**Background**

A plant-hire group with regional depots hires floor-laying equipment to small contractors. They level concrete by hand where larger machines cannot go, and the floors come out uneven. The group wants a self-propelled, walk-behind laser concrete screed with a 2.5 m head, and will take 300 a year.

**Goals**

- Strike off, compact and smooth 2.5 m in one pass, within 3 mm of the grade given by the site's rotating laser, whose plane lies 1.7 m above the sub-base.
- Lay slabs 60 to 180 mm thick while standing on the sub-base in the fresh concrete, with the ground under one side up to 100 mm higher than under the other.
- Travel at 18 m/min or more between bays.
- Let one person raise the head off the floor with no more than 200 N of hand force.
- Work an 8-hour shift without refuelling or recharging, from a 230 V, 3.2 kW supply carried on board.

**Constraints**

- Ready to work: 400 kg and 3.3 m long at most. With the head off, it passes a 1.25 m opening.
- Loads to survive: 840 N of drag on the strike-off edge; 400 N down on the handlebar; 400 N of drag at one end of the head; 100 N along the travel on a laser receiver's support, 1.5 m up.
- Alkaline slurry, daily hosing, air from 5 to 35 °C.
- All motion stops when the operator lets go. Electrical equipment to EN 60204-1.
- Depots repair it with hand tools, and parts that wear against concrete unbolt.
- Works cost: €9,000 at most.

The designer's answer:

**What the wet slab asks for**

The machine stands in the concrete and backs away from the finished floor. The wheels therefore go first, and the head closes their ruts. A drag of 840 N on 660 mm tyres needs 840 × 0.33 / 2 = 139 N m per wheel. With a track of 850 mm, one wheel standing 100 mm high tilts the axle by 6.8°. The 400 N at one end of the head twists the mount by 400 × 1.25 = 500 N m. I size yoke and spindle for 750.

Mass rules the layout. My budget is 310 kg, but the pieces with a full tank add up to about 355, so I work with 355. A second axle would add 27 kg of wheels and about 20 kg of beam and hubs, which passes 400. I use two wheels and let the float carry a little of the weight. With the generator's middle 730 mm behind the axle, I estimate 120 N on the float with a full tank and 185 N with an empty one. Lifting that at the handlebar takes 120 × 1,342 / 1,465 = 110 N, or 170 N.

A battery for 3.2 kW over 8 hours holds 25.6 kWh, about 170 kg at 150 Wh/kg. The petrol generator with 17 litres weighs about 61 kg, so petrol wins.

**Wheels, and a body that stays level**

Each wheel has a 750 W servo on a 300:1 planetary and worm box. The motor could give 2.39 × 300 × 0.53 = 380 N m; the box bears 300, over twice the 139 of drag; rolling resistance is still to be added. At 3,000 rpm the wheel turns at 10 rpm, which is 20.7 m/min. The motors stand upright inside the hood, out of the slurry. A pull pin couples hub and shaft, so a dead machine can be pushed. At the drive's 450 N m peak each of the pin's shear planes carries 450 / 0.035 = 12.9 kN, or 114 MPa on 12 mm, hence 42CrMo4.

A rigid axle would tip the hood and boom with every rut. Instead the axle beam swings ±8° on a 25 mm pin, and a tilt sensor commands a 2,000 N actuator on a 154 mm arm. That gives 308 N m; 400 N on one end of the handlebar asks for 136. At full roll the tyre clears the hood by about 15 mm.

**Carrying and steering the head**

Two cranked 40 × 50 × 2 mm S355 tubes reach 865 mm to the yoke, and a top link keeps the head upright. Lifting the head by 90 mm tilts it by about 1°, so the link is a turnbuckle, reset when the slab thickness changes. The lift actuator has a 267 mm arm. For a 90 kg head it needs 883 × 865 / 267 = 2,900 N of its 4,500. With the head kept level at the link, its stroke puts the float's sole from about 51 to 364 mm above the sub-base.

The head swings on a 30 mm spindle. Its 28 mm stub in the yoke is the weakest section, where 750 N m gives 348 MPa; that calls for heat-treated 42CrMo4. Its weld there, with notch and fatigue, has yet to be worked out. It comes off at one M20 nut, one top-link pin, three couplers on the tower and the two receiver plugs.

For grade, one actuator could lift the whole head, but it would move 90 kg at each correction and could not correct cross slope. So only the blade moves. Each side hangs on two 120 mm parallel links with its own 1,000 N, 25 mm/s self-locking actuator, led by its own receiver. Blade, masts and fittings weigh under 30 kg, so less than 150 N a side. The blade's edge travels from 50 mm below the float's sole to 50 above. When one side stands 100 mm higher, the line between the hangers grows by 100² / (2 × 1,432) = 3.5 mm, so the right hanger has a slot. The holes for the links' pins are reamed in line after welding or bending, because their play shows directly as grade error.

**A float that shakes and a frame that does not**

The vibrator gives 0.015 kg m × (2π × 70)² = 2.9 kN at 4,200 rpm. I estimate the float's first bending at 48 Hz, so I pass it and run at 70. On twelve rubber mounts of 60 N/mm it bounces at an estimated 26 Hz. At 70 Hz roughly a sixth of the force reaches the frame. Snubbers catch the float after 4 mm, and hold it if rubber tears.

A plain channel with 3 mm walls is soft in twist. Closing its sole into a box 20 mm high raises the torsion constant about a hundredfold, from some 2,900 to 280,000 mm⁴. That needs a hollow extrusion, and so does the blade, whose closed box carries the masts. At 300 machines a year the cost of the two dies spreads thinly. Both profiles are sawn, drilled and left bare. Slurry etches and wears aluminium, so both unbolt.

**Making 300 a year for €9,000**

The cost aim rules out press tools for the hood and a hydraulic system with pump, tank and valves. The chassis is 30 mm square tube, sawn and welded in jigs. Skins are 1.2 mm DC01 and brackets 4 and 6 mm steel, laser cut and bent where needed, so each piece must unfold flat. Pivot bosses are welded in undersize, then bored or reamed through, which brings their seats back in line. Pins are turned from hexagon bar. Only the bearing sleeves and hubs are cast, in ductile iron, since turning them from solid would waste most of the bar. Actuators, gearboxes, servos and most controls come from catalogues.

**Power, leads and stopping**

Two servos and the vibrator take 2,250 W, and the 24 V side 24 V × 24 A = 576 W. That is 2.8 kW before losses. Engine and alternator share the hood with the cabinet, so a bulkhead parts them. A fan moves at least 0.16 m³/s through the engine's side; 5 kW of heat warms that air by 26 K. A 70 °C thermostat stops the engine.

The servo leads cross the rolling axle in a free loop clipped at both ends; run straight, they would pull taut. The head's leads follow the top link. The presence grip acts on a safety relay, past the PLC. Letting go removes torque from wheels and vibrator, disables all four actuators and drops the brakes.

**Putting it together and keeping it running**

Weldments are bored, coated and bushed first. The axle, with its bearings, gearboxes and servos, is pinned into the chassis. Generator, cabinet, panels, handle and wheels follow, then the boom. The head is built on a table and slid onto the spindle. In a depot the lid lifts off over the closed fuel cap, and the cabinet opens from above. Each side box lifts 9 mm off its hooks once its knobs are out. A castor on a pinned leg carries the tail when the head is off. Four self-locking wing nuts hold it, and epoxy under the bolts' heads keeps them from turning, so it comes off by hand while it stands on the ground with the leg down. The leg then rises 195 mm; at 205 the wings would run 7 mm into the rear cross member, and now they clear it by 3.

**Check against the brief**

- Width of pass, 2.5 m: met; the float is 2,500 mm and the blade 2,550. Compaction and finish: to be tested.
- Grade within 3 mm: to be tested. I estimate 1 mm from link play.
- Laser plane at 1.7 m: met; the masts reach 2,080 mm and the receivers slide on them.
- Slabs of 60 to 180 mm: met on even ground. The raised castor clears the sub-base by 195 mm, only 15 over the thickest slab, so concrete must not be heaped there unless the castor is off.
- Ground 100 mm higher under one side: met, with the castor off for slabs over 90 mm. The axle allows 118 mm at 8°, but with one wheel in a 100 mm rut the axle's middle sinks by 50. The body tips about the float, so the castor sinks by up to 95 and then clears the sub-base by only 195 − 95 = 100. Left on, it would plough up to 80 mm deep into a 180 mm slab. Taken off by its wing nuts, it leaves 100 + 195 = 295 mm under its leg. The castor must be back on before the head comes off. The axle beam's lower end hangs at 250 − 50 − 22 − 6 = 172 mm, the last 6 from the tipping, and cuts 8 mm into a 180 mm slab. It cannot go higher, with the gearboxes 4 mm above its floor, but the head closes that groove with the wheels' ruts.
- Travel: met, 20.7 m/min at rated motor speed, over the 18 asked.
- Hand force: 110 to 170 N worked out, up to 170 + 2.5 × 9.81 × 1,135 / 1,465 = 189 with the 2.5 kg castor off; to be tested.
- Shift: an assumed 1.8 l/h at 3 kW gives 9 hours; to be tested. Supply: 230 V and 3.2 kW, but 2.8 kW leaves only 12% for all losses. The full draw must be worked out, and the servos' limits lowered if it is over.
- Mass: about 355 kg worked out; to be weighed.
- Length: met, 2.99 m of 3.3. Opening: met, 1.10 m over the tyres, of 1.25.
- Drag of 840 N: with the blade fully raised the lower links carry about 1,600 N each, or 8 MPa; the uprights and hangers are to be tested.
- Handlebar, 400 N: about 160 MPa in the arms' bolted flanges, against 235, if both share it. With the load at one end the nearer arm takes 400 × 536 / 392 = 547 N instead of 200, or about 440 MPa: missed. The arms must be 6 mm instead of 4, which gives about 195, and then be tested.
- End of head, 400 N: about 40 MPa in the cross tubes and 348 × 500 / 750 = 232 in the spindle's stub; the mounts are to be tested.
- Receiver support, 100 N: 44 MPa in the mast; to be tested. The knock turns the blade by an estimated 1° while it lasts. Its effect on the 3 mm stays open until worked out; stiffer hanger feet would lessen it.
- Slurry, hosing and 35 °C: to be tested. The bay would reach 61 °C, 9 K below its cut-out. The cabinet's own heat isn't worked out, and its IP54 fan guards need shields against jets.
- Stop on release and EN 60204-1: to be tested. The vibrator coasts down and the actuators have plain enable inputs, so run-down time and safety level must be worked out first.
- Depot repair: blade and float unbolt; repair with hand tools alone is to be tested, as bearings and bushes are pressed in.
- Works cost: not costed; a priced parts list is due before release. Welded sheet and tube, two extrusion dies and catalogue drives serve it.

Two more weak spots remain. Running up through the float's bending takes an estimated 1.9 N m of the vibrator's 2.55, so its speed is tuned on the first machine. The masts sway at an estimated 4 Hz, not far above the tyre lugs' 3; the stiffer feet would part them further.

design.py (build123d, millimetres) builds the pieces and their assembly, and ends with product, the parts list, where each made piece names the folder of its shop programs. Its other words: bodies: what moves as one, the first standing still; joins: how the copies of a body hold; joints: a tree, each at 0 in the pose drawn; stops: copies that meet at the end of a range; loops: pins that close a linkage; couples: gears, screws, belts and cables; rolls: how it runs on the floor; cables: drawn only; order: each copy with the way it comes from, and how far; show: about six seconds of the product at work; along: threaded on before the wire is fixed; slings: cloth or cord fast to two bodies; yearly: how many are made in a year; spec: the ratings, loads, sizes and flows of such a product; drives: what moves each axis; tools: tool points with their payload; unit: two parts of one bought reducer or screw. Part 1 of 6:

FILE: design.py
"""Two-wheel walk-behind laser concrete screed with a 2.5 m head.

x runs along the head, y from the head to the handles; the origin lies on the sub-base under the axle. Left is -x.
"""

from math import atan2, cos, degrees, dist, pi, radians, sin, sqrt, tan

from build123d import *


UP, DOWN, RIGHT, LEFT, BACK, FRONT = (0, 0, 1), (0, 0, -1), (1, 0, 0), (-1, 0, 0), (0, 1, 0), (0, -1, 0)
SIDES = (-1, 1)

# Stock
PLATE, PLATE_R = 6, 8  # plate and its inner bend radius
STRAP, STRAP_R = 4, 4
SHEET, SHEET_R = 1.2, 1.2
PANEL = 2
TUBE, TUBE_WALL, LIGHT_WALL, TUBE_R = 30, 2.5, 2, 4
FOAM, GASKET = 3, 2  # gaskets, free and squeezed
CLEAR = {3: 3.4, 4: 4.5, 5: 5.5, 6: 6.6, 8: 9, 10: 11, 12: 13}  # clearance holes
PITCH = {3: 0.5, 4: 0.7, 5: 0.8, 6: 1, 8: 1.25, 10: 1.5, 12: 1.75, 16: 2, 20: 2.5}
ACROSS_FLATS = {3: 5.5, 4: 7, 6: 10, 8: 13, 10: 16, 12: 18, 16: 24, 20: 30}
NUT_HIGH = {3: (2.4, 4), 4: (3.2, 5), 6: (5.2, 7), 8: (6.8, 9.2), 10: (8.4, 11.4), 12: (10.8, 14.4), 16: (14.8, 19.6), 20: (18, 24)}  # hexagon, and with the nylon collar
CLINCH_HOLE, CLIP_CLINCH_HOLE, SMALL_CLINCH_HOLE = 8.7, 6.4, 5.4  # M6, M5, M4
RIVET_HOLE, RIVET_HEAD, RIVET_NECK, RIVET_L = 9, 10, 4.7, 11.2  # flush M6 rivet nuts in the frame's tubes, as set
PIN_PLAY, PIVOT_PLAY, PIN_HOLE = 0.05, 0.1, 0.2  # off a pin in its bush; off those of 20 and more, in two bushes far apart; added to holes in welded and bent forks

# Chassis: tube centres
FRAME_X, FRONT_Y, MID_Y, REAR_Y = 235, -103, 470, 1095
RAIL_Z, CROSS_Z, REAR_CROSS_Z, SIDE_RAIL_Z, SHOULDER_Z, TOP_Z = 440, 470, 575, 705, 815, 1020
HALF = TUBE / 2
INSIDE_X, SKIN_X = FRAME_X - HALF, FRAME_X + HALF
NOSE_Y, TAIL_Y, ROOF_Z = FRONT_Y - HALF, REAR_Y + HALF, TOP_Z + HALF
SLOPE = 49  # of the hood's front
SLOPE_FOOT_Z = SHOULDER_Z + HALF
SLOPE_TOP_Y = NOSE_Y + (ROOF_Z - SLOPE_FOOT_Z) / tan(radians(SLOPE))
HOOP = [(FRONT_Y, RAIL_Z + HALF), (FRONT_Y, SLOPE_FOOT_Z - HALF * tan(radians(45 - SLOPE / 2))), (SLOPE_TOP_Y + HALF * tan(radians(SLOPE / 2)), TOP_Z), (TAIL_Y, TOP_Z)]
RAIL_START_Y, ROOF_MEMBER_Y = NOSE_Y + 2, MID_Y + 55
BEARER_Y, BEARER_BOLT_X = (162, 400), 178  # under the cabinet
ANGLE, ANGLE_WALL = 40, 4  # generator bearers
BULKHEAD_Y, BULKHEAD_FLANGE, BULKHEAD_NOTCH, BULKHEAD_PORT = 461, 15, (40, 30), 36  # keeps the engine's air from the cabinet

# Hood
HOOD_FOOT_Z = 420
FACE_X, FACE_FOOT_X, FACE_STEP_Z = 52, 112, (570, 625)  # inner edge of the front faces
BOX_X, BOX_FOOT_Z, BOX_EAVE_Z, BOX_TOP_Z = 335, 448, 910, 945
BAY_Y, BAY_Z = (500, 1078), (470, 908)  # opening behind each side box
HOOK_Y, HOOK_Z, HOOK_L, HOOK_REACH, BOX_LIP = (580, 1000), (910, 924, 936), 60, 9, 17  # each box stands on a ledge, with its lip in two hooks
WINDOW_Y, WINDOW_Z, WINDOW_LAP, WINDOW_T = (620, 820), (665, 770), 12, 3
BOX_KNOB_X, BOX_KNOB_Z = 305, (580, 845)
BOX_SCREW_X, BOX_SCREW_Y = 275, (560, 1020)
SIDE_KNOBS = [(185, TOP_Z), (MID_Y, 972)]
SIDE_SCREWS = [(-20, RAIL_Z), (400, RAIL_Z), (REAR_Y, 965)]
FACE_SCREW_X, FACE_KNOB_X = 109, 128
LID_KNOB_Y, LID_KNOB_UP, LID_LIFT, LID_SKIRT = 800, 45, 2, 8  # LID_KNOB_UP: along the slope
LAMP_X, LAMP_UP, LAMP_STUD = 15, 205, 12
EYE_BOLT_Y, EYE_W, EYE_TOP_Z = (MID_Y - 14, MID_Y + 14), 50, 1095
REAR_SCREW_Z, ARM_BOLT_Z = 620, (900, 985)
FILLER_HOLE, EXHAUST_HOLE = 132, 50  # the lid lifts off over the fuel cap
VENT_L, VENT_W, VENT_PITCH = 110, 8, 20
BOX_VENTS, PANEL_VENTS = [(625, 700, 2, 19), (1000, 700, 1, 19)], [(790, 975, 4, 2), (240, 880, 1, 5)]  # on the right side: y, z, columns, rows
BAY_FAN_AT, BAY_FAN_D, BAY_FAN_BORE, BAY_FAN_T, BAY_FAN_PCD, GRILLE_PITCH = (-105, 770), 220, 196, 51, 208, 12  # blows 0.16 to 0.19 m3/s in, so 5 kW warm the bay by 22 to 26 K
THERMOSTAT_AT, THERMOSTAT_HOLES, THERMOSTAT_H, THERMOSTAT_LEADS = (30, ROOF_MEMBER_Y + 45), 24, 20, 12  # under the lid, over the tank's front edge
THERMOSTAT_TAB, THERMOSTAT_LAP, THERMOSTAT_WINDOW, THERMOSTAT_EAR = (40, 14), 20, 12, 0.7  # the tab's width, and its reach past the thermostat

# Handle
BAR_Y, BAR_Z, BAR_D, BAR_WALL, BAR_L = 1465, 1005, 25, 2, 680
GRIP_D, GRIP_L, GRIP_LEAD_X, GRIP_LEAD_HOLE = 33, 125, 60, 8
CONSOLE_X, CONSOLE_Y, CONSOLE_Z = 196, (1260, 1500), (972, 1044)
CONSOLE_T, CONSOLE_LIP, CONSOLE_SCREW_X, CONSOLE_SCREW_IN = 1.5, 26, 170, 15
CONSOLE_LEDGE, CONSOLE_DRAIN, CONSOLE_DRAINS = 14, 5, (340, 200)
CONSOLE_MID_Y = sum(CONSOLE_Y) / 2
ROUND_HOLE, METER_HOLE, ROCKER_HOLE = 22.3, 52.3, (22, 37)
ROCKERS = [*[(x, 5) for x in (165, 120, 92, 64, 36, 8, -40, -165)], *[(x, 62) for x in (165, 137, -137, -165)], (-165, -60)]  # from the panel's middle
LAMPS = [(x, -62) for x in (0, -34, -68, -102)]
STOP_AT, SPEED_AT, KEY_AT, METER_AT, LEVEL_AT = (-80, 5), (-124, 5), (160, -60), (90, -58), (-95, 62)

# Parking castor
CASTOR_D, CASTOR_W, CASTOR_H, CASTOR_TRAIL, CASTOR_PLATE, CASTOR_HOLES = 160, 40, 195, 45, (110, 140), (80, 105)
LEG, LEG_WALL, LEG_L, LEG_SLEEVE, LEG_SLEEVE_WALL, LEG_TRAVEL = 40, 2.5, 420, 50, 4, 195  # raised, the castor's wing nuts clear the rear cross member by 3
LEG_Y = TAIL_Y + LEG_SLEEVE / 2
LEG_FOOT_Z = CASTOR_H + PLATE
LEG_SLEEVE_Z = (LEG_FOOT_Z + LEG_TRAVEL, REAR_CROSS_Z + HALF)
PLUNGER_THREAD, PLUNGER_TRAVEL, PLUNGER_NUT = 14, 12, 10
LEG_PIN_Z, LEG_STOP_Z = 510, LEG_SLEEVE_Z[1] + 6.5

# Wheels
TYRE_D, TYRE_W, LUGS, LUG_HIGH, WHEEL_X = 660, 250, 18, 22, 425
AXLE_Z = TYRE_D / 2
RIM_SEAT_R, RIM_LIP_R, RIM_HALF, RIM_PILOT, RIM_DISC = 152, 166, 89, 70, 8
STUD_PCD, STUDS = 110, 4

# Axle beam and wheel drives
ROLL_Z, BEAM_Y, BEAM_FLOOR_Z, BEAM_X, BEAM_END_T, BEAM_END_Z = 420, (-101, 148), 252, 181, 10, 398
ROLL_BOSS_Y = (-108.3, 155)
BOSS_D, BOSS_BORE, BOSS_FLANGE = 45, 32, 3.5  # round the 25 mm bushes
AXLE_SHIM = 3  # one pack behind the rear bush and one under the pin's head take up 2 either way between the welded pivot plates
PIVOT_REAR_Y = ROLL_BOSS_Y[1] + BOSS_FLANGE + AXLE_SHIM + 0.2
PIVOT_PLATE_W, PIVOT_PLATE_Z = 290, (388, CROSS_Z - HALF)
GEAR_W, GEAR_R, GEAR_PCD, GEAR_PILOT, GEAR_BOLTS, WORM_Y, GEAR_FLANGE_Z = 112, 70, 115, 95, 8, 75, 112  # worm box 075
GEAR_X = BEAM_X - GEAR_W / 2
STAGE_L, SERVO_L, SERVO_SQUARE, SERVO_PILOT, SERVO_PCD, SERVO_SHAFT, SERVO_FLANGE = 90, 145, 80, 70, 90, 19, 8
SERVO_Z = AXLE_Z + GEAR_FLANGE_Z + STAGE_L
WHEEL_RATIO = 300
COLLET_SCREW = (14.5, -4, -16)  # from the servo's seat
SLEEVE_X = BEAM_X + BEAM_END_T
SLEEVE_L, SLEEVE_D, SLEEVE_CORE, SLEEVE_FLANGE_D, SLEEVE_FLANGE_T, SLEEVE_SPIGOT, SLEEVE_HEAD_D = 169, 76, 54, 136, 12, 5, 94
BEARING_BORE, BEARING_D, BEARING_W = 35, 62, 14  # 6007
BEARING_X = (192, 343)
CAP_PCD, CAP_T, CAP_SCREWS, SEAL_BORE, SEAL_D, SEAL_W = 78, 8, 4, 40, 55, 7
SHAFT_X, SHAFT_END_X, SHAFT_D, SHAFT_STEP_X = 72, 456, 28, 186
KEY_W, KEY_H, KEY_L, KEY_DEPTH = 8, 7, 90, 4  # DIN 6885 A
HUB_X, HUB_L, HUB_FLANGE_D, HUB_FLANGE_T, HUB_NOSE_D, HUB_PIN_X = 380, 75.8, 140, 14, 58, 432
PULL_PIN_HOLE = 12.1
ROLL_PLANE_Y, ROLL_ROD_PIN, BODY_ROLL = -45, (-30, 580), 8  # at full roll the tyre clears the hood by 15
LUG_W, LUG_REACH, FORK_GAP = 30, 30, 21.6
ROLL_CASE_PIN = (INSIDE_X - LUG_REACH, SIDE_RAIL_Z)
SERVO_LEAD, ENCODER_LEAD = 7, 5
SERVO_PAIR = SERVO_LEAD + ENCODER_LEAD  # side by side in one clip
LOOP_CLIP_Z, LOOP_CLIP_REACH, LOOP_R = (735, 515), 15, 45  # the leads' service loop hangs over the roll axis, from the cabinet's front to the rear roll lever

# Post and boom; pins are (y, z)
POST_GAP, POST_FRONT_Y, POST_Z = 50, -225, (CROSS_Z + HALF, 834)
POST_CAP_W, POST_CAP_Y, POST_EYE_Z, POST_CABLE_HOLE, POST_CABLE_Z = 164, (-205, -122), 868, 35, 765
LINK_POST_PIN, LIFT_CASE_PIN, LIFT_ROD_PIN = (-245, 776), (-300, 705), (-598, 450)
BOOM_PIN, BOOM_KNEE, BOOM_PEAK, YOKE_PIN = (-205, 435), (-635, 400), (-810, 548), (-1070, 478)
BOOM_W, BOOM_H, BOOM_WALL, BOOM_R, BOOM_X, BOOM_PAST = 40, 50, 2, 4, 50, 27
BOOM_BOSS_D, BOOM_BOSS_BORE, BOOM_BOSS_L, BOOM_FORK_GAP = 35, 24, 152, 157
YOKE_H, YOKE_REACH, YOKE_T = 60, 40, 15
YOKE_FACE_Y = YOKE_PIN[0] - YOKE_REACH - YOKE_T
SPINDLE_D, SPINDLE_COLLAR, SPINDLE_STUB, SPINDLE_WASHER, WASHER_LAND = 30, (46, 5), 28, 4, 3
HEAD_ROLL, ROLL_STOP_X, ROLL_STOP_D, ROLL_STOP_L, ROLL_STOP_HOLE = 10, 57, 20, 37, 40  # two pegs in larger holes end the head's roll
TOP_LINK_D, TOP_LINK_WALL, ROD_END_L, ROD_END_SHOWN, BUNG_L, BUNG_COLLAR = 25, 2.5, 100, 62, 35, 10

# Linear actuators: closed length, stroke, eye's thickness, eye to gearbox, gearbox height, tube, rod, motor, motor's offset and length
TRIM = dict(closed=215, stroke=100, eye=21, neck=22, gear=34, tube=44, rod=20, motor=42, offset=44, can=52)
LIFT = dict(closed=302, stroke=102, eye=31, neck=28, gear=54, tube=52, rod=20, motor=64, offset=62, can=105)
GAITER, GAITER_D, GAITER_T, GAITER_TIE = (128, 290), 52, 0.3, 135  # over each blade actuator's rod; from the case's pin
CUFF_BORE, CUFF_T, CUFF_L = 19.4, 1.2, 8  # its elastic, 3 % under the rod

# Head frame; outlines are (y, z) from the inner cross tube
HEAD_Y, HEAD_Z, CROSS_D, CROSS_WALL, CROSS_APART = -1185, 236, 45, 3, 260
CROSS_HOLE = CROSS_D + 0.4
BRACKET_X, BRACKET_GAP, BRACKET_FOOT = 716, 40, -44
HOOK_PIN, LINK_PINS = (167, 284), [(42, 4), (42, -56)]
BRACKET_OUTLINE = [(183, 269, 13), (183, 297, 13), (62, 337, 45), (10, 333, 32), (-56, 40, 28), (-296, 32, 32), (-296, BRACKET_FOOT, 22),
                   (-22, BRACKET_FOOT, 25), (22, -78, 18), (62, -78, 16), (62, 278, 42)]
TOWER_X, TOWER_KNEE, TOWER_NECK, TOWER_TOP = 134, 213, 432, 566  # inner face; heights of its bends and top
TOWER_FOOT_Y, TOWER_NECK_Y = (-87, 65), (-70, 27)
TOWER_PINS = [(-14, 530), (-46, 504)]
SHELF_Z, TOWER_WEB_Y, STOP_WEB_Y, TOWER_WEB_TOP_Z = 437, -1217, -1139, 540
HEAD_PLUG_X, HEAD_PLUG_Y, HEAD_PLUG_RIM = 34, -1270, 18
PLUG_H, MAINS_COUPLER_H, BACKSHELL_L = 46, 118, 30  # above and below the face that a coupler is mounted on
HEAD_EARTH = (-1250, 240)  # inside the right cheek
CLIP_Y, CLIP_Z, CLIP_REACH, CLIP_LINING, CLIP_T, CLIP_W = -1165, 415, 11.5, 2.3, 1.6, 14.4  # on the cheeks: the lead's place, and from there to the screw
BLADE_LEAD, MOTOR_LEAD = 6, 7
MOTOR_CLIP_Y, MOTOR_CLIP_Z = -1240, (CLIP_Z, 355)  # the vibrator's lead, outside the right cheek
TOWER_BOSS_D, TOWER_BOSS_BORE, TOWER_BOSS_L, TOWER_BUSH_L, TOWER_FLANGE = 50, 38, 100, 30, 4
TOWER_BOSS_Y = YOKE_FACE_Y - SPINDLE_COLLAR[1] - TOWER_FLANGE
LINK_TOWER_PIN = (HEAD_Y + TOWER_PINS[0][0], HEAD_Z + TOWER_PINS[0][1])

# Float
# On its mounts the float bounces at 26 Hz and bends at 48 Hz; its hollow sole puts the first twist at 115 Hz. At 70 Hz the corners move 2.4 mm and the walls bear about 30 MPa.
# Passing the bounce and the bend takes the vibrator 1.9 N m at most, of its 2.55; holding 70 Hz takes 0.2 N m in the air and 1.5 at half of critical damping, of its 1.7.
FLOAT_L, FLOAT_Z, FLOAT_H, FLOAT_Y, FLOAT_W, FLOAT_WALL, FLOAT_SOLE, FLOAT_LIP, FLOAT_LIP_T = 2500, 90, 70, -1342, 180, 3, 20, (42, 14), 4
END_PLUG_T, END_PLUG_GRIP = 10, 0.4  # in the hollows of float and blade
SADDLE_W, SADDLE_Z, SADDLE_FOOT_Z, SADDLE_BOLT_X, SADDLE_BOLT_Z = 116, 168, 98, 32, 124
MOUNT_D, MOUNT_H, MOUNT_STUD, MOUNT_X, MOUNT_PITCH = 30, 20, 18, 43, 60
FLOAT_MOUNT_WAIST = 21  # 60 N/mm
FOOT_BOLT_Y, SNUBBER_HOLE, SNUBBER_WASHER = 30, 22, (28, 9, 3)  # sleeves and washers on these bolts catch the float after 4 mm
BASE_L, BASE_Z, BASE_FOOT_Z, BASE_BOLT_X, BASE_BOLT_Z, BASE_R = 520, 180, 115, (150, 228), 133, 9
VIBRATOR_D, VIBRATOR_L, VIBRATOR_BODY_L, VIBRATOR_H, VIBRATOR_Y, VIBRATOR_FEET, VIBRATOR_FOOT_T = 98, 226, 126, 66, -1338, (76, 122), 12
VIBRATOR_RPM, WEIGHT_D, WEIGHT_T, WEIGHT_TURN = 4200, 90, 16, 120
VIBRATOR_GLAND, VIBRATOR_EARTH = (46, 24, 117), (0, VIBRATOR_FEET[1] / 2, VIBRATOR_FOOT_T)  # the gland's mouth and the earth screw, from under its feet

# Blade and its lift
BLADE_L, BLADE_Y, BLADE_Z, BLADE_H, BLADE_WALL, BLADE_RIB, BLADE_RIB_Z = 2550, -940, 50, 140, 4, 35, 125  # BLADE_Y: the back of its face
BLADE_BOX_WALL, WING_BOLT_Z, BOX_BOLT_Z = 2.5, (88, 168), (66, 114)  # hangers and mast sockets bolt through the box, in two rows
LINK_L, LINK_DROOP, LINK_H, LINK_W, LINK_BUSH_D, LINK_FORK = 120, 12, 26, 37.6, 14, 30
UPRIGHT_PINS = [(HEAD_Y + y + LINK_L * cos(radians(LINK_DROOP)), HEAD_Z + z - LINK_L * sin(radians(LINK_DROOP))) for y, z in LINK_PINS]
UPRIGHT_Z, UPRIGHT_LEG = (137, 233), 52
SWIVEL_W, SWIVEL_Y, SWIVEL_H, SWIVEL_PIN_Y = 28, (-993, -951), 53, -963  # gimbal
SWIVEL_SCREW_Z, SWIVEL_SLOT, SWIVEL_SHIM, SWIVEL_SHOULDER = (182, 154), 4, 0.9, 5  # it rolls on the upper screw; the lower, in a slot, holds the blade upright
HANGER_Z, HANGER_W, HANGER_H, HANGER_EAR, HANGER_NOSE, HANGER_SLOT, HANGER_GAP = 168, 80, 61.6, 41, 41, 10, 1  # it stands clear of the blade's lip
HANGER_FOOT_W, HANGER_FOOT_Z, HANGER_FOOT_LEG, HANGER_NOTCH, HANGER_NOTCH_Z, HANGER_BOLT_X = 96, (56, 204), 32, 42, 128, 30
WING_TAB, WING_L, WING_ANGLE, WING_BOLT_X = 52, 118, 41, BLADE_L / 2 - 28
MAST_X, MAST_Y, MAST_D, MAST_WALL, MAST_Z = 1165, -1010, 45, 2, (66, 2080)  # its plugged foot stays 12 above the blade's edge
SOCKET_GAP, SOCKET_Z, SOCKET_LEG, SOCKET_RELIEF, SOCKET_BOLT_X, MAST_BOLT_Z = 80, (56, 298), 55, 8, 28, 118
SOCKET_Y = BLADE_Y - BLADE_RIB
CLAMP_Z, CLAMP_T, CLAMP_W, CLAMP_EARS, CLAMP_KNOB_Y, CLAMP_SLIT, CLAMP_SCREW_X = 278, 20, 70, 28, -43, 5, 26
RECEIVER_Z, RECEIVER_OFFSET, RECEIVER_D, RECEIVER_L = 1900, 72, 84, 260
TIE_X, TIE_Y = (175, 415, 660), (-420, -680, -940)

# Generator: so far forward that the head outweighs it, full tank and all
GENERATOR_Y, GENERATOR_SIZE, GENERATOR_FEET, TANK_TOP = 730, (590, 430, 420), (360, 320), 440
GENERATOR_Z = RAIL_Z + HALF + MOUNT_H
EXHAUST_Y, EXHAUST_Z = 120, 250  # from its origin
OUTLET_X, OUTLET_Y, OUTLET_Z = (-150, -90), GENERATOR_Y - GENERATOR_SIZE[1] / 2 + 2, 250
PLUG_D, PLUG_OUT, PLUG_DEEP, PLUG_TAIL = 38, 30, 17, 45
NECK_Y, NECK_D, NECK_THREAD = 105, 60, 18  # from its origin
FILLER_TOP_Z, BOWL_D, BOWL_Z, BOWL_DRAIN = 1046, 150, (993, 1028), (45, 8, 975)  # drain: from the neck, diameter, foot
FUEL_CAP_D, FUEL_CAP_H = 124, 12

# Cabinet
CABINET_X, CABINET_Y, CABINET_Z = 200, (50, 445), (SIDE_RAIL_Z + HALF, 940)
SPACER_H = 9.3
DECK_Z = CABINET_Z[0] + SHEET + SPACER_H + PANEL
DECK_X, DECK_Y = 192, (68, 438)
SOCKETS, GLANDS, REAR_GLANDS = [(x, 875) for x in range(-150, 151, 60)], [(x, 820) for x in range(-150, 91, 60)], [(x, 905) for x in (-150, -80)]
PORT_HOLE = 20.2
FAN_Y, FAN_Z, FAN_SIZE, FAN_HOLES, FAN_T, FAN_GUARD_T = 240, 880, 80, 71.5, 25, 4
CABINET_FLANGE_X, CABINET_END_FLANGE, CABINET_LIP, CABINET_SCREW_X, CABINET_SCREW_Y = 216, 10, 14, 209, (70, 247.5, 425)
RAILS = {"Long rail": (0, 362, 340), "Short rail": (-92, 248, 190), "Front rail": (80, 115, 220)}  # middle and length
AMPLIFIERS, AMPLIFIER_SIZE = [(96, 205), (96, 261)], (150, 50, 135)
AMPLIFIER_HOLES, AMPLIFIER_PLUGS = 162, (-60, -10, 35)
BOARD_AT, BOARD_SIZE, BOARD_T, BOARD_STAND = (-102, 128), (106, 90), 1.6, 8
BOARD_HOLES = [(x, y) for x in (-48, 5, 48) for y in (-40, 40)]
BOARD_OUTPUTS = range(-36, 15, 25)
EARTH_AT, EARTH_WASHER, EARTH_LUG_T, EARTH_LUG_L = (-37, 180), 0.5, 0.8, 12
FRAME_EARTH_X, STUD_X, BOX_EARTH_Z, LID_EARTH_Y, STUD_FLANGE = -60, -5, 770, 100, 1
SENSOR_AT, SENSOR_SIZE, SENSOR_STUDS = (-160, -30), (60, 44, 30), [(-30, -34), (-30, 34), (44, 0)]
SENSOR_SHELF_Z, SENSOR_RISE, SENSOR_HOLES = SIDE_RAIL_Z + HALF, 24, 56

# Pins: shank, grip, thread, hexagon
PINS = {
    "link": (12, BRACKET_GAP + 2 * STRAP, 10, 19),
    "bracket": (12, BRACKET_GAP + 2 * PLATE, 10, 19),
    "fork": (12, FORK_GAP + 2 * PLATE, 10, 19),
    "post": (12, POST_GAP + 2 * PLATE, 10, 19),
    "leg": (10, LEG, 8, 13),
    "mast": (12, SOCKET_GAP + 2 * STRAP, 10, 19),
    "freewheel": (12, HUB_NOSE_D, 10, 19),
    "top link": (16, POST_GAP + 2 * PLATE, 12, 24),
    "boom": (20, BOOM_FORK_GAP + 2 * PLATE, 16, 30),
    "roll": (25, PIVOT_REAR_Y + PLATE + AXLE_SHIM - NOSE_Y, 20, 36),
}
PIN_HEAD = 6
# Spacer sleeves: outside, bore, length
SPACERS = {"eye": (18, 12.5, SPACER_H), "rod end": (21, 16.5, 14.3), "mast": (18, 12.5, 17.3), "deck": (14, 6.6, SPACER_H), "frame": (12, 8.5, TUBE), "socket": (14, 8.5, BLADE_RIB),
           "snubber": (14, 8.5, MOUNT_H + 2 * STRAP)}
FRAME_SPACER_HOLE, WELD_CHAMFER = SPACERS["frame"][0] + 0.2, 1  # welded in and dressed flush, it keeps a bolt from crushing the tube


# ---------------------------------------------------------------- helpers

LOW = (Align.CENTER, Align.CENTER, Align.MIN)
HIGH = (Align.CENTER, Align.CENTER, Align.MAX)


def at(x, y, z, way=UP, toward=None):
    """A place whose z axis points `way` and whose x axis points `toward`."""
    return Plane((x, y, z), toward or (BACK if abs(way[0]) > 0.99 else RIGHT), way).location


def opposite(way):
    return tuple(-v for v in way)


def outline(corners, plane=Plane.XY):
    """A sketch through corners (u, v) or (u, v, radius)."""
    points = [c[:2] for c in corners]
    area = sum(a[0] * b[1] - b[0] * a[1] for a, b in zip(points, points[1:] + points[:1]))
    with BuildSketch() as sketch:
        Polygon(*(points if area > 0 else points[::-1]), align=None)
        for corner in corners:
            if len(corner) > 2:
                fillet(sketch.vertices().sort_by_distance((*corner[:2], 0))[0], corner[2])
    return plane * sketch.sketch


def bent(points, t, r, plane=Plane.XY):
    """The section of a bent sheet: one face runs through the points, the metal lies to their left."""
    heads = [atan2(b[1] - a[1], b[0] - a[0]) for a, b in zip(points, points[1:])]
    near, far = [], []
    for (u, v), before, after in zip(points, heads[:1] + heads, heads + heads[-1:]):
        turn = (after - before + pi) % (2 * pi) - pi
        reach, way = t / cos(turn / 2), before + turn / 2
        radii = [(), ()] if abs(turn) < 1e-6 else [(r + t,), (r,)] if turn > 0 else [(r,), (r + t,)]
        near.append((u, v, *radii[0]))
        far.append((u - reach * sin(way), v + reach * cos(way), *radii[1]))
    return outline(near + far[::-1], plane)


def plane_y(y):
    """Sketches in x and z at y; they extrude toward -y."""
    return Plane.XZ.offset(-y)


def holes(d, places, depth=None):
    with Locations(*places):
        Hole(d / 2, depth)


def block(x, y, z, mode=Mode.ADD):
    """A box between pairs of coordinates."""
    with Locations((sum(x) / 2, sum(y) / 2, sum(z) / 2)):
        Box(abs(x[1] - x[0]), abs(y[1] - y[0]), abs(z[1] - z[0]), mode=mode)


def rod(d, length, place, mode=Mode.ADD):
    with Locations(place):
        Cylinder(d / 2, length, align=LOW, mode=mode)


def hexagon(across, z, height, mode=Mode.ADD):
    extrude(outline([(across / 2 / cos(pi / 6) * cos(k * pi / 3), across / 2 / cos(pi / 6) * sin(k * pi / 3)) for k in range(6)], Plane.XY.offset(z)), height, mode=mode)


def turn(profile, mode=Mode.ADD):
    """Revolves corners (radius, z) about z."""
    revolve(outline(profile, Plane.XZ), Axis.Z, mode=mode)


def circle_of(pcd, count, start=0):
    return [(pcd / 2 * cos(radians(start + 360 * k / count)), pcd / 2 * sin(radians(start + 360 * k / count))) for k in range(count)]


def grid(w, h, x=0, y=0):
    return [(x + i * w / 2, y + j * h / 2) for i in SIDES for j in SIDES]


def plate(corners, t, bores=()):
    """A flat piece on z = 0 with holes (d, u, v)."""
    with BuildPart() as piece:
        extrude(outline(corners), t)
        for d, u, v in bores:
            holes(d, [(u, v)])
    return piece.part


def rounded(w, h, r):
    return [(-w / 2, -h / 2, r), (w / 2, -h / 2, r), (w / 2, h / 2, r), (-w / 2, h / 2, r)]


def turned(profile):
    with BuildPart() as piece:
        turn(profile)
    return piece.part


def mirrored(part):
    with BuildPart() as piece:
        mirror(part, Plane.YZ)
    return piece.part


def box_section(w, h, wall, r):
    return {"type": "box", "w": w, "h": h, "wall": wall, "r": r}


def round_section(d, wall):
    return {"type": "tube", "d": d, "wall": wall}


def length_of(section, length, start=0, end=0, bores=()):
    """A sawn tube along z. start, end: bevels about x. bores: (d, z, way), through the wall that faces `way`, or (d, z, way, True) through both.

    Holes for rivet nuts are countersunk.
    """
    across = section.get("d") or max(section["w"], section["h"])
    with BuildPart() as tube:
        with BuildSketch(Plane.XY.offset(-across)):
            if section["type"] == "tube":
                Circle(across / 2)
                Circle(across / 2 - section["wall"], mode=Mode.SUBTRACT)
            else:
                w, h, wall, r = (section[k] for k in ("w", "h", "wall", "r"))
                RectangleRounded(w, h, r)
                RectangleRounded(w - 2 * wall, h - 2 * wall, r - wall, mode=Mode.SUBTRACT)
        extrude(amount=length + 2 * across)
        split(bisect_by=Plane((0, 0, 0), RIGHT, (0, -tan(radians(start)), 1)), keep=Keep.TOP)
        split(bisect_by=Plane((0, 0, length), RIGHT, (0, -tan(radians(end)), 1)), keep=Keep.BOTTOM)
        for d, z, way, *both in bores:
            for x, y, _ in [way, opposite(way)] if both else [way]:
                with Locations(at(x * across / 2, y * across / 2, z, (x, y, 0))):
                    CounterSinkHole(d / 2, RIVET_HEAD / 2, across / 2 + 1, 90) if d == RIVET_HOLE else Hole(d / 2, across / 2 + 1)
    return tube.part


def mitred(path):
    """Tubes along a path of (y, z): for each its length, its bevels and where it starts."""
    heads = [atan2(b[1] - a[1], b[0] - a[0]) for a, b in zip(path, path[1:])]
    turns = [0, *[degrees((b - a + pi) % (2 * pi) - pi) / 2 for a, b in zip(heads, heads[1:])], 0]
    return [dict(length=dist(a, b), start=-turns[k], end=turns[k + 1], place=at(0, *a, (0, cos(heads[k]), sin(heads[k])))) for k, (a, b) in enumerate(zip(path, path[1:]))]


def beyond(a, b, by):
    """The point that lies `by` past b on the line from a."""
    return tuple(q + (q - p) * by / dist(a, b) for p, q in zip(a, b))


SLOPE_WAY, SLOPE_OUT = (0, cos(radians(SLOPE)), sin(radians(SLOPE))), (0, -sin(radians(SLOPE)), cos(radians(SLOPE)))


def on_slope(x, up, out=0):
    """A point `up` along the frame's slope and `out` from it."""
    return (x, NOSE_Y + up * SLOPE_WAY[1] + out * SLOPE_OUT[1], SLOPE_FOOT_Z + up * SLOPE_WAY[2] + out * SLOPE_OUT[2])


# ---------------------------------------------------------------- sawn tubes

FRAME_TUBE = box_section(TUBE, TUBE, TUBE_WALL, TUBE_R)
LIGHT_TUBE = box_section(TUBE, TUBE, LIGHT_WALL, TUBE_R)
BOOM_TUBE = box_section(BOOM_W, BOOM_H, BOOM_WALL, BOOM_R)
HOOP_RUN = mitred(HOOP)
BOOM_RUN = mitred([beyond(BOOM_KNEE, BOOM_PIN, BOOM_PAST), BOOM_KNEE, BOOM_PEAK, beyond(BOOM_PEAK, YOKE_PIN, BOOM_PAST)])
POST_FOOT_Z = RAIL_Z + HALF
TOP_LINK_L = dist(LINK_POST_PIN, LINK_TOWER_PIN)


def cut_of(run):
    return {k: run[k] for k in ("length", "start", "end")}


TUBES = {
    "Lower rail": dict(section=LIGHT_TUBE, length=TAIL_Y - RAIL_START_Y, bores=[(RIVET_HOLE, y - RAIL_START_Y, RIGHT, True) for y, _ in SIDE_SCREWS[:2]]),
    "Front post": dict(section=FRAME_TUBE, **cut_of(HOOP_RUN[0])),
    "Slope tube": dict(section=LIGHT_TUBE, **cut_of(HOOP_RUN[1]), bores=[(RIVET_HOLE, LID_KNOB_UP - HALF * tan(radians(45 - SLOPE / 2)), FRONT)]),
    "Top rail": dict(section=LIGHT_TUBE, **cut_of(HOOP_RUN[2]), bores=[
        (RIVET_HOLE, SIDE_KNOBS[0][0] - HOOP[2][0], RIGHT, True), (RIVET_HOLE, LID_KNOB_Y - HOOP[2][0], FRONT), *[(FRAME_SPACER_HOLE, y - HOOP[2][0], RIGHT, True) for y in EYE_BOLT_Y]]),
    "Middle post": dict(section=LIGHT_TUBE, length=TOP_Z - HALF - POST_FOOT_Z, bores=[(RIVET_HOLE, SIDE_KNOBS[1][1] - POST_FOOT_Z, RIGHT, True)]),
    "Rear post": dict(section=LIGHT_TUBE, length=TOP_Z - HALF - POST_FOOT_Z, bores=[
        (RIVET_HOLE, SIDE_SCREWS[2][1] - POST_FOOT_Z, RIGHT, True), (RIVET_HOLE, REAR_SCREW_Z - POST_FOOT_Z, BACK), *[(FRAME_SPACER_HOLE, z - POST_FOOT_Z, BACK, True) for z in ARM_BOLT_Z]]),
    "Side rail": dict(section=FRAME_TUBE, length=MID_Y - FRONT_Y - TUBE),
    "Cross member": dict(section=FRAME_TUBE, length=2 * INSIDE_X),
    "Shoulder member": dict(section=FRAME_TUBE, length=2 * INSIDE_X, bores=[(RIVET_HOLE, INSIDE_X + s * FACE_SCREW_X, LEFT) for s in SIDES]),
    "Cabinet bearer": dict(section=LIGHT_TUBE, length=2 * INSIDE_X, bores=[(RIVET_HOLE, INSIDE_X + s * BEARER_BOLT_X, BACK) for s in SIDES]),
    "Pivot member": dict(section=FRAME_TUBE, length=2 * SKIN_X - 2 * TUBE_R),
    "Castor sleeve": dict(section=box_section(LEG_SLEEVE, LEG_SLEEVE, LEG_SLEEVE_WALL, 6), length=LEG_SLEEVE_Z[1] - LEG_SLEEVE_Z[0], bores=[(20.5, LEG_PIN_Z - LEG_SLEEVE_Z[0], RIGHT)]),
    "Castor leg": dict(section=box_section(LEG, LEG, LEG_WALL, 5), length=LEG_L, bores=[
        (12.5, LEG_PIN_Z - LEG_FOOT_Z, RIGHT), (12.5, LEG_PIN_Z - LEG_FOOT_Z - LEG_TRAVEL, RIGHT), (10 + PIN_HOLE, LEG_STOP_Z - LEG_FOOT_Z, RIGHT, True)]),
    "Handlebar": dict(section=round_section(BAR_D, BAR_WALL), length=BAR_L, bores=[(GRIP_LEAD_HOLE, BAR_L / 2 + GRIP_LEAD_X, LEFT)]),
    "Boom root": dict(section=BOOM_TUBE, **cut_of(BOOM_RUN[0]), bores=[(BOOM_BOSS_D + 0.2, BOOM_PAST, RIGHT, True)]),
    "Boom riser": dict(section=BOOM_TUBE, **cut_of(BOOM_RUN[1])),
    "Boom tip": dict(section=BOOM_TUBE, **cut_of(BOOM_RUN[2]), bores=[(BOOM_BOSS_D + 0.2, BOOM_RUN[2]["length"] - BOOM_PAST, RIGHT, True)]),
    "Boom tie": dict(section=box_section(LUG_W + 10, TUBE, TUBE_WALL, TUBE_R), length=2 * BOOM_X - BOOM_W),
    "Top link": dict(section=round_section(TOP_LINK_D, TOP_LINK_WALL), length=TOP_LINK_L - 2 * (ROD_END_SHOWN + BUNG_COLLAR)),
    "Cross tube": dict(section=round_section(CROSS_D, CROSS_WALL), length=2 * (BRACKET_X + BRACKET_GAP / 2 + PLATE + 2)),
    "Mast": dict(section=round_section(MAST_D, MAST_WALL), length=MAST_Z[1] - MAST_Z[0], bores=[(12.5, MAST_BOLT_Z - MAST_Z[0], RIGHT, True)]),
}


def make_lower_rail():
    return length_of(**TUBES["Lower rail"])


def make_front_post():
    return length_of(**TUBES["Front post"])


def make_slope_tube():
    return length_of(**TUBES["Slope tube"])


def make_top_rail():
    return length_of(**TUBES["Top rail"])


def make_middle_post():
    return length_of(**TUBES["Middle post"])


def make_rear_post():
    return length_of(**TUBES["Rear post"])


def make_side_rail():
    return length_of(**TUBES["Side rail"])


def make_cross_member():
    return length_of(**TUBES["Cross member"])


def make_shoulder_member():
    return length_of(**TUBES["Shoulder member"])


def make_cabinet_bearer():
    return length_of(**TUBES["Cabinet bearer"])


def make_pivot_member():
    return length_of(**TUBES["Pivot member"])


def make_castor_sleeve():
    return length_of(**TUBES["Castor sleeve"])


def make_castor_leg():
    return length_of(**TUBES["Castor leg"])


def make_handlebar():
    return length_of(**TUBES["Handlebar"])


def make_boom_root():
    return length_of(**TUBES["Boom root"])


def make_boom_riser():
    return length_of(**TUBES["Boom riser"])


def make_boom_tip():
    return length_of(**TUBES["Boom tip"])


def make_boom_tie():
    return length_of(**TUBES["Boom tie"])


def make_top_link():
    return length_of(**TUBES["Top link"])


def make_cross_tube():
    return length_of(**TUBES["Cross tube"])


def make_mast():
    return length_of(**TUBES["Mast"])


BEARER_HOLES = [(0, ANGLE / 2 + 2, INSIDE_X + s * GENERATOR_FEET[0] / 2) for s in SIDES]
BEARER_EARTH = (ANGLE / 2, 0, INSIDE_X + FRAME_EARTH_X)


def make_generator_bearer():
    with BuildPart() as bearer:
        extrude(outline([(0, 0), (ANGLE, 0), (ANGLE, ANGLE_WALL), (ANGLE_WALL, ANGLE_WALL), (ANGLE_WALL, ANGLE), (0, ANGLE)]), 2 * INSIDE_X)
        holes(CLEAR[8], [at(*p, RIGHT) for p in BEARER_HOLES])
        holes(4, [at(*BEARER_EARTH, FRONT)], 2 * ANGLE_WALL)
    return bearer.part


# ---------------------------------------------------------------- chassis plates

def make_pivot_plate():
    """Carries the axle beam's pin; origin on the pin."""
    low, top, w = PIVOT_PLATE_Z[0] - ROLL_Z, PIVOT_PLATE_Z[1] - ROLL_Z, PIVOT_PLATE_W / 2
    return plate([(-w, top), (-w, 0, 8), (-100, low, 20), (100, low, 20), (w, 0, 8), (w, top)], PLATE,
                 [(25 + PIN_HOLE, 0, 0), *[(6, s * FACE_KNOB_X, RAIL_Z - ROLL_Z) for s in SIDES]])


def make_lug():
    r = LUG_W / 2
    return plate([(-r, -LUG_REACH), (r, -LUG_REACH), (r, r, r - 1), (-r, r, r - 1)], PLATE, [(12 + PIN_HOLE, 0, 0)])


def make_boom_bracket():
    """Origin on the boom's pin."""
    x, top, back, front = BOOM_FORK_GAP / 2 + PLATE, POST_Z[0] - BOOM_PIN[1], NOSE_Y - BOOM_PIN[0], -28
    with BuildPart() as bracket:
        extrude(bent([(x, -28), (x, top), (-x, top), (-x, -28)], PLATE, PLATE_R, plane_y(back)), back - front)
        extrude(outline([(back, -28), (back, top), (front, top), (front, -28, 26)], Plane.YZ), x, both=True, mode=Mode.INTERSECT)
        holes(20 + PIN_HOLE, [at(0, 0, 0, RIGHT)])
    return bracket.part


def make_post_cheek():
    """Origin at its rear lower corner; x runs along the machine's y."""
    y, z = NOSE_Y, POST_Z[0]
    ly, lz = LIFT_CASE_PIN
    corners = [(y, z), (y, POST_Z[1]), (POST_FRONT_Y + 5, POST_Z[1], 8), (ly - 22, lz + 22, 20), (ly - 18, lz - 20, 18), (POST_FRONT_Y, lz - 30, 14), (POST_FRONT_Y, z)]
    return plate([(c[0] - y, c[1] - z, *c[2:]) for c in corners], PLATE,
                 [(12 + PIN_HOLE, ly - y, lz - z), (16 + PIN_HOLE, LINK_POST_PIN[0] - y, LINK_POST_PIN[1] - z)])


def make_post_web():
    w, h = POST_GAP / 2, POST_Z[1] - POST_Z[0]
    return plate([(-w, 0), (w, 0), (w, h), (-w, h)], PLATE, [(POST_CABLE_HOLE, 0, POST_CABLE_Z - POST_Z[0])])


def make_post_cap():
    """Its ears are the front pair of the four lifting eyes; origin under the middle."""
    x, half, eye, ear = POST_CAP_W / 2, (POST_CAP_Y[1] - POST_CAP_Y[0]) / 2, POST_EYE_Z - POST_Z[1], 20
    with BuildPart() as cap:
        extrude(bent([(-x, eye + 16), (-x, 0), (x, 0), (x, eye + 16)], PLATE, PLATE_R, plane_y(ear)), 2 * ear)
        extrude(outline([(-ear, 0), (ear, 0), (ear, eye + 16, 16), (-ear, eye + 16, 16)], Plane.YZ), x, both=True, mode=Mode.INTERSECT)
        extrude(outline(rounded(2 * (x - PLATE - PLATE_R - 2), 2 * half, 6)), PLATE)
        holes(14, [at(0, 0, eye, RIGHT)])
    return cap.part


def make_sensor_shelf():
    x = -SKIN_X + 8 - SENSOR_AT[0]
    return plate([(x, -48, 3), (-10, -48, 20), (58, -14, 10), (58, 14, 10), (-10, 48, 20), (x, 48, 3)], STRAP, [(CLEAR[6], *p) for p in SENSOR_STUDS])


def make_sensor_plate():
    return plate([(-44, -46, 8), (14, -46, 20), (56, -12, 10), (56, 12, 10), (14, 46, 20), (-44, 46, 8)], STRAP,
                 [*[(CLEAR[6], *p) for p in SENSOR_STUDS], *[(4, 0, s * SENSOR_HOLES / 2) for s in SIDES]])


def make_lifting_eye():
    """Origin between its bolts."""
    w, top = EYE_W / 2, EYE_TOP_Z - TOP_Z
    return plate([(-w, -28, 6), (w, -28, 6), (w, 20, 10), (20, top, 18), (-20, top, 18), (-w, 20, 10)], PLATE,
                 [(20, 0, top - 20), *[(CLEAR[8], y - MID_Y, 0) for y in EYE_BOLT_Y]])


def make_bulkhead():
    """Notched for the lifting eyes' nuts."""
    top, (w, h) = ROOF_Z - 2, BULKHEAD_NOTCH
    with BuildPart() as wall:
        extrude(bent([(BULKHEAD_FLANGE, top), (0, top), (0, POST_FOOT_Z), (BULKHEAD_FLANGE, POST_FOOT_Z)], SHEET, SHEET_R, Plane.YZ), INSIDE_X, both=True)
        for s in SIDES:
            block((s * (INSIDE_X - w), s * INSIDE_X), (0, BULKHEAD_FLANGE), (top - h, top), Mode.SUBTRACT)
        holes(BULKHEAD_PORT, [at(x, 0, z, BACK) for x, z in REAR_GLANDS], 3)
    return wall.part


def make_thermostat_tab():
    """Thin, and open behind the thermostat's cap, so that it follows the bay's air."""
    (w, tip), root = THERMOSTAT_TAB, ROOF_MEMBER_Y + HALF - THERMOSTAT_LAP - THERMOSTAT_AT[1]
    return plate([(-w / 2, root), (w / 2, root), (w / 2, tip, 6), (-w / 2, tip, 6)], PANEL, [(THERMOSTAT_WINDOW, 0, 0), *[(CLEAR[3], s * THERMOSTAT_HOLES / 2, 0) for s in SIDES]])


def make_castor_foot():
    return plate(rounded(*CASTOR_PLATE, 10), PLATE, [(CLEAR[10], *p) for p in grid(*CASTOR_HOLES)])


# ---------------------------------------------------------------- hood: the skins share the machine's y and z

BEND = SHEET + SHEET_R  # from the outside of a sheet to the end of its bend


def vents(fields):
    """A sketch of cooling slots, in y and z."""
    with BuildSketch(Plane.YZ) as slots:
        for y, z, columns, rows in fields:
            with Locations((y, z)), GridLocations(VENT_L + 20, VENT_PITCH, columns, rows):
                SlotOverall(VENT_L, VENT_W)
    return slots.sketch


def side_panel():
    """Origin on its inner face."""
    out, face = SHEET, NOSE_Y - SHEET
    start, shoulder, seat = face + BEND, SLOPE_FOOT_Z - 2, BOX_FOOT_Z - SHEET
    ledge_y, tab_z = (MID_Y + 40, TAIL_Y - 40), (seat + 60, BOX_EAVE_Z - 25)
    with BuildPart() as panel:
        extrude(outline([(start, HOOD_FOOT_Z), (MID_Y - 10, HOOD_FOOT_Z, 10), (MID_Y + 20, seat + BEND), (TAIL_Y - BEND, seat + BEND), (TAIL_Y - BEND, ROOF_Z - 2),
                         (SLOPE_TOP_Y, ROOF_Z - 2), (start, shoulder + 2)], Plane.YZ), SHEET)
        extrude(outline([(BAY_Y[0], BAY_Z[0], 15), (BAY_Y[1], BAY_Z[0], 15), (BAY_Y[1], BAY_Z[1], 15), (BAY_Y[0], BAY_Z[1], 15)], Plane.YZ), SHEET, mode=Mode.SUBTRACT)
        # front face
        extrude(bent([(-20, face), (out, face), (out, start + 5)], SHEET, SHEET_R, Plane.XY.offset(HOOD_FOOT_Z)), shoulder + 2 - HOOD_FOOT_Z)
        extrude(outline([(-20, HOOD_FOOT_Z), (-20, shoulder + 2), (FACE_X - SKIN_X, shoulder + 2, 3), (FACE_X - SKIN_X, FACE_STEP_Z[1], 20),
                         (FACE_FOOT_X - SKIN_X, FACE_STEP_Z[0], 20), (FACE_FOOT_X - SKIN_X, HOOD_FOOT_Z, 5)], plane_y(NOSE_Y)), SHEET)
        # flanges that carry the side box
        extrude(bent([(0, seat + BEND + 5), (0, seat), (BOX_SCREW_X + 15 - SKIN_X, seat)], SHEET, SHEET_R, plane_y(ledge_y[1])), ledge_y[1] - ledge_y[0])
        extrude(bent([(BOX_KNOB_X + 15 - SKIN_X, TAIL_Y), (0, TAIL_Y), (0, TAIL_Y - BEND - 5)], SHEET, SHEET_R, Plane.XY.offset(tab_z[0])), tab_z[1] - tab_z[0])
        holes(CLEAR[6], [at(0, y, z, RIGHT) for y, z in SIDE_KNOBS + SIDE_SCREWS], 3)
        holes(CLEAR[8], [at(0, y, TOP_Z, RIGHT) for y in EYE_BOLT_Y], 3)
        holes(CLEAR[6], [at(FACE_SCREW_X - SKIN_X, face, SHOULDER_Z, FRONT), at(FACE_KNOB_X - SKIN_X, face, RAIL_Z, FRONT)], 3)
        holes(CLEAR[6], [at(BOX_SCREW_X - SKIN_X, y, seat) for y in BOX_SCREW_Y], 3)
        holes(CLINCH_HOLE, [at(BOX_KNOB_X - SKIN_X, TAIL_Y, z, BACK) for z in BOX_KNOB_Z], 3)
    return panel.part


def make_left_side_panel():
    return mirrored(side_panel())


def make_right_side_panel():
    """Its slots let out the cabinet fan's air, and the engine's from under the lid."""
    with BuildPart() as panel:
        add(side_panel())
        extrude(vents(PANEL_VENTS), SHEET, mode=Mode.SUBTRACT)
    return panel.part


def make_box_hook():
    """Origin on the side panel's outer face."""
    foot, knee, tip = HOOK_Z
    with BuildPart() as hook:
        extrude(bent([(HOOK_REACH, tip), (0, knee), (0, foot)], PANEL, PANEL, Plane.XZ), HOOK_L / 2, both=True)
    return hook.part

def side_box():
    """The tray that covers one end of the generator; origin on the side panel's outer face."""
    out, front, rear = BOX_X - SKIN_X - SHEET, MID_Y, TAIL_Y + SHEET
    edge, eave = 0.6, BOX_EAVE_Z - BEND
    with BuildPart() as box:
        extrude(bent([(BEND, BOX_FOOT_Z), (out, BOX_FOOT_Z), (out, BOX_EAVE_Z), (edge, BOX_TOP_Z), (edge, BOX_TOP_Z - BOX_LIP)], SHEET, SHEET_R, plane_y(rear - BEND)), rear - front - 2 * BEND)
        extrude(bent([(edge, front), (out, front), (out, rear), (edge, rear)], SHEET, SHEET_R, Plane.XY.offset(BOX_FOOT_Z + BEND)), eave - BOX_FOOT_Z - BEND)
        for y in (front + SHEET, rear):  # gables
            extrude(outline([(edge, eave), (out - 2 * BEND, eave), (out - 2 * BEND, BOX_EAVE_Z + 2), (edge, BOX_TOP_Z)], plane_y(y)), SHEET)
        holes(CLINCH_HOLE, [at(BOX_SCREW_X - SKIN_X - SHEET, y, BOX_FOOT_Z) for y in BOX_SCREW_Y], 3)
        holes(CLEAR[6], [at(BOX_KNOB_X - SKIN_X - SHEET, rear, z, BACK) for z in BOX_KNOB_Z], 3)
    return box.part


def make_left_side_box():
    with BuildPart() as box:
        mirror(side_box(), Plane.YZ)
        extrude(outline([(y, z, 5) for y, z in zip((*WINDOW_Y, *WINDOW_Y[::-1]), (WINDOW_Z[0], *WINDOW_Z, WINDOW_Z[1]))], Plane.YZ), -BOX_X, mode=Mode.SUBTRACT)
    return box.part


def make_right_side_box():
    """With the exhaust's outlet and cooling slots."""
    with BuildPart() as box:
        add(side_box())
        holes(EXHAUST_HOLE, [at(0, GENERATOR_Y + EXHAUST_Y, GENERATOR_Z + EXHAUST_Z, RIGHT)])
        extrude(vents(BOX_VENTS), BOX_X, mode=Mode.SUBTRACT)
    return box.part


def make_window():
    return plate(rounded(WINDOW_Y[1] - WINDOW_Y[0] + 2 * WINDOW_LAP, WINDOW_Z[1] - WINDOW_Z[0] + 2 * WINDOW_LAP, 8), WINDOW_T)


def make_lid():
    half = SKIN_X + SHEET + 0.5 + SHEET  # over its skirts
    foot, top = on_slope(0, 8, LID_LIFT)[1:], ROOF_Z + SHEET
    crease = beyond(on_slope(0, 0, LID_LIFT)[1:], foot, (ROOF_Z - foot[1]) / SLOPE_WAY[2])
    skirt = [(half, -LID_SKIRT), (half, SHEET), (-half, SHEET), (-half, -LID_SKIRT)]
    with BuildPart() as lid:
        extrude(bent([foot, crease, (TAIL_Y + SHEET, ROOF_Z)], SHEET, SHEET_R, Plane.YZ), half - BEND, both=True)
        for start, end in ((crease[0] + 6, MID_Y - EYE_W / 2 - 3), (MID_Y + EYE_W / 2 + 3, TAIL_Y + SHEET)):  # the lifting eyes stand between the skirts
            extrude(bent(skirt, SHEET, SHEET_R, Plane((0, end, ROOF_Z), RIGHT, FRONT)), end - start)
        extrude(bent(skirt, SHEET, SHEET_R, Plane((0, *beyond(foot, crease, -6)), RIGHT, opposite(SLOPE_WAY))), dist(foot, crease) - 6)
        holes(FILLER_HOLE, [(0, GENERATOR_Y + NECK_Y, top)], 3)
        holes(CLEAR[6], [p for s in SIDES for p in (at(s * FRAME_X, LID_KNOB_Y, top), at(*on_slope(s * FRAME_X, LID_KNOB_UP, LID_LIFT), SLOPE_OUT))], 3)
        holes(LAMP_STUD + 0.5, [at(*on_slope(LAMP_X, LAMP_UP, LID_LIFT), SLOPE_OUT)], 3)
    return lid.part


BAY_FAN_SCREWS = circle_of(BAY_FAN_PCD, 4, 45)


def make_rear_panel():
    """With the bay fan's grille."""
    low, (x, z) = LEG_SLEEVE_Z[1] + 4, BAY_FAN_AT
    with BuildPart() as panel:
        with BuildSketch():
            with Locations((0, (low + ROOF_Z - 1) / 2)):
                RectangleRounded(2 * SKIN_X, ROOF_Z - 1 - low, 3)
            for up in range(-7 * GRILLE_PITCH, 8 * GRILLE_PITCH, GRILLE_PITCH):
                length = round(sqrt(BAY_FAN_BORE ** 2 / 4 - up ** 2)) - 4
                with Locations((x, z + up)), GridLocations(length + 6, 0, 2, 1):
                    SlotOverall(length, VENT_W, mode=Mode.SUBTRACT)
        extrude(amount=SHEET)
        holes(CLEAR[5], [(x + u, z + v) for u, v in BAY_FAN_SCREWS])
        holes(CLEAR[6], [(s * FRAME_X, REAR_SCREW_Z) for s in SIDES])
        holes(CLEAR[8], [(s * FRAME_X, z) for s in SIDES for z in ARM_BOLT_Z])
        holes(PORT_HOLE, [(0, ARM_BOLT_Z[1])])
    return panel.part


# ---------------------------------------------------------------- handle

def make_right_handle_arm():
    """Origin on its inner face."""
    y, low, top = TAIL_Y + SHEET, ARM_BOLT_Z[0] - 20, ARM_BOLT_Z[1] + 25
    with BuildPart() as arm:
        extrude(bent([(0, y + 20), (0, y), (SKIN_X - CONSOLE_X, y)], STRAP, STRAP_R, Plane.XY.offset(low)), top - low)
        extrude(outline([(y + 20, low), (CONSOLE_Y[0], CONSOLE_Z[0] - 6, 60), (CONSOLE_Y[1] + 6, CONSOLE_Z[0] - 6, 12), (CONSOLE_Y[1] + 6, CONSOLE_Z[1] + 8, 12),
                         (CONSOLE_Y[0] - 10, CONSOLE_Z[1] + 8, 20), (y + 60, top, 30), (y + 20, top)], Plane.YZ), STRAP)
        holes(BAR_D + 0.4, [at(0, BAR_Y, BAR_Z, RIGHT)])
        holes(CLEAR[8], [at(FRAME_X - CONSOLE_X, y, z, BACK) for z in ARM_BOLT_Z], 6)
    return arm.part


def make_left_handle_arm():
    return mirrored(make_right_handle_arm())


CONSOLE_SCREWS = grid(2 * CONSOLE_SCREW_X, CONSOLE_Y[1] - CONSOLE_Y[0] - 2 * CONSOLE_SCREW_IN)


def make_console():
    """Origin in the middle of its top."""
    y, low = (CONSOLE_Y[1] - CONSOLE_Y[0]) / 2, CONSOLE_Z[0] - CONSOLE_Z[1]
    with BuildPart() as console:
        extrude(bent([(CONSOLE_LIP - y, 0), (-y, 0), (-y, low), (y, low), (y, 0), (y - CONSOLE_LIP, 0)], CONSOLE_T, CONSOLE_T, Plane.YZ), CONSOLE_X, both=True)
        holes(CLINCH_HOLE, CONSOLE_SCREWS, 3)
        holes(CONSOLE_DRAIN, [(*p, low) for p in grid(*CONSOLE_DRAINS)], 3)
        holes(PORT_HOLE, [at(0, -y, ARM_BOLT_Z[1] + 12 - CONSOLE_Z[1], BACK)], 3)
    return console.part


PANEL_SIZE = (2 * CONSOLE_X - 1, CONSOLE_Y[1] - CONSOLE_Y[0])
CONSOLE_OPENING = (2 * (CONSOLE_X - CONSOLE_LEDGE), PANEL_SIZE[1] - 2 * CONSOLE_LIP)
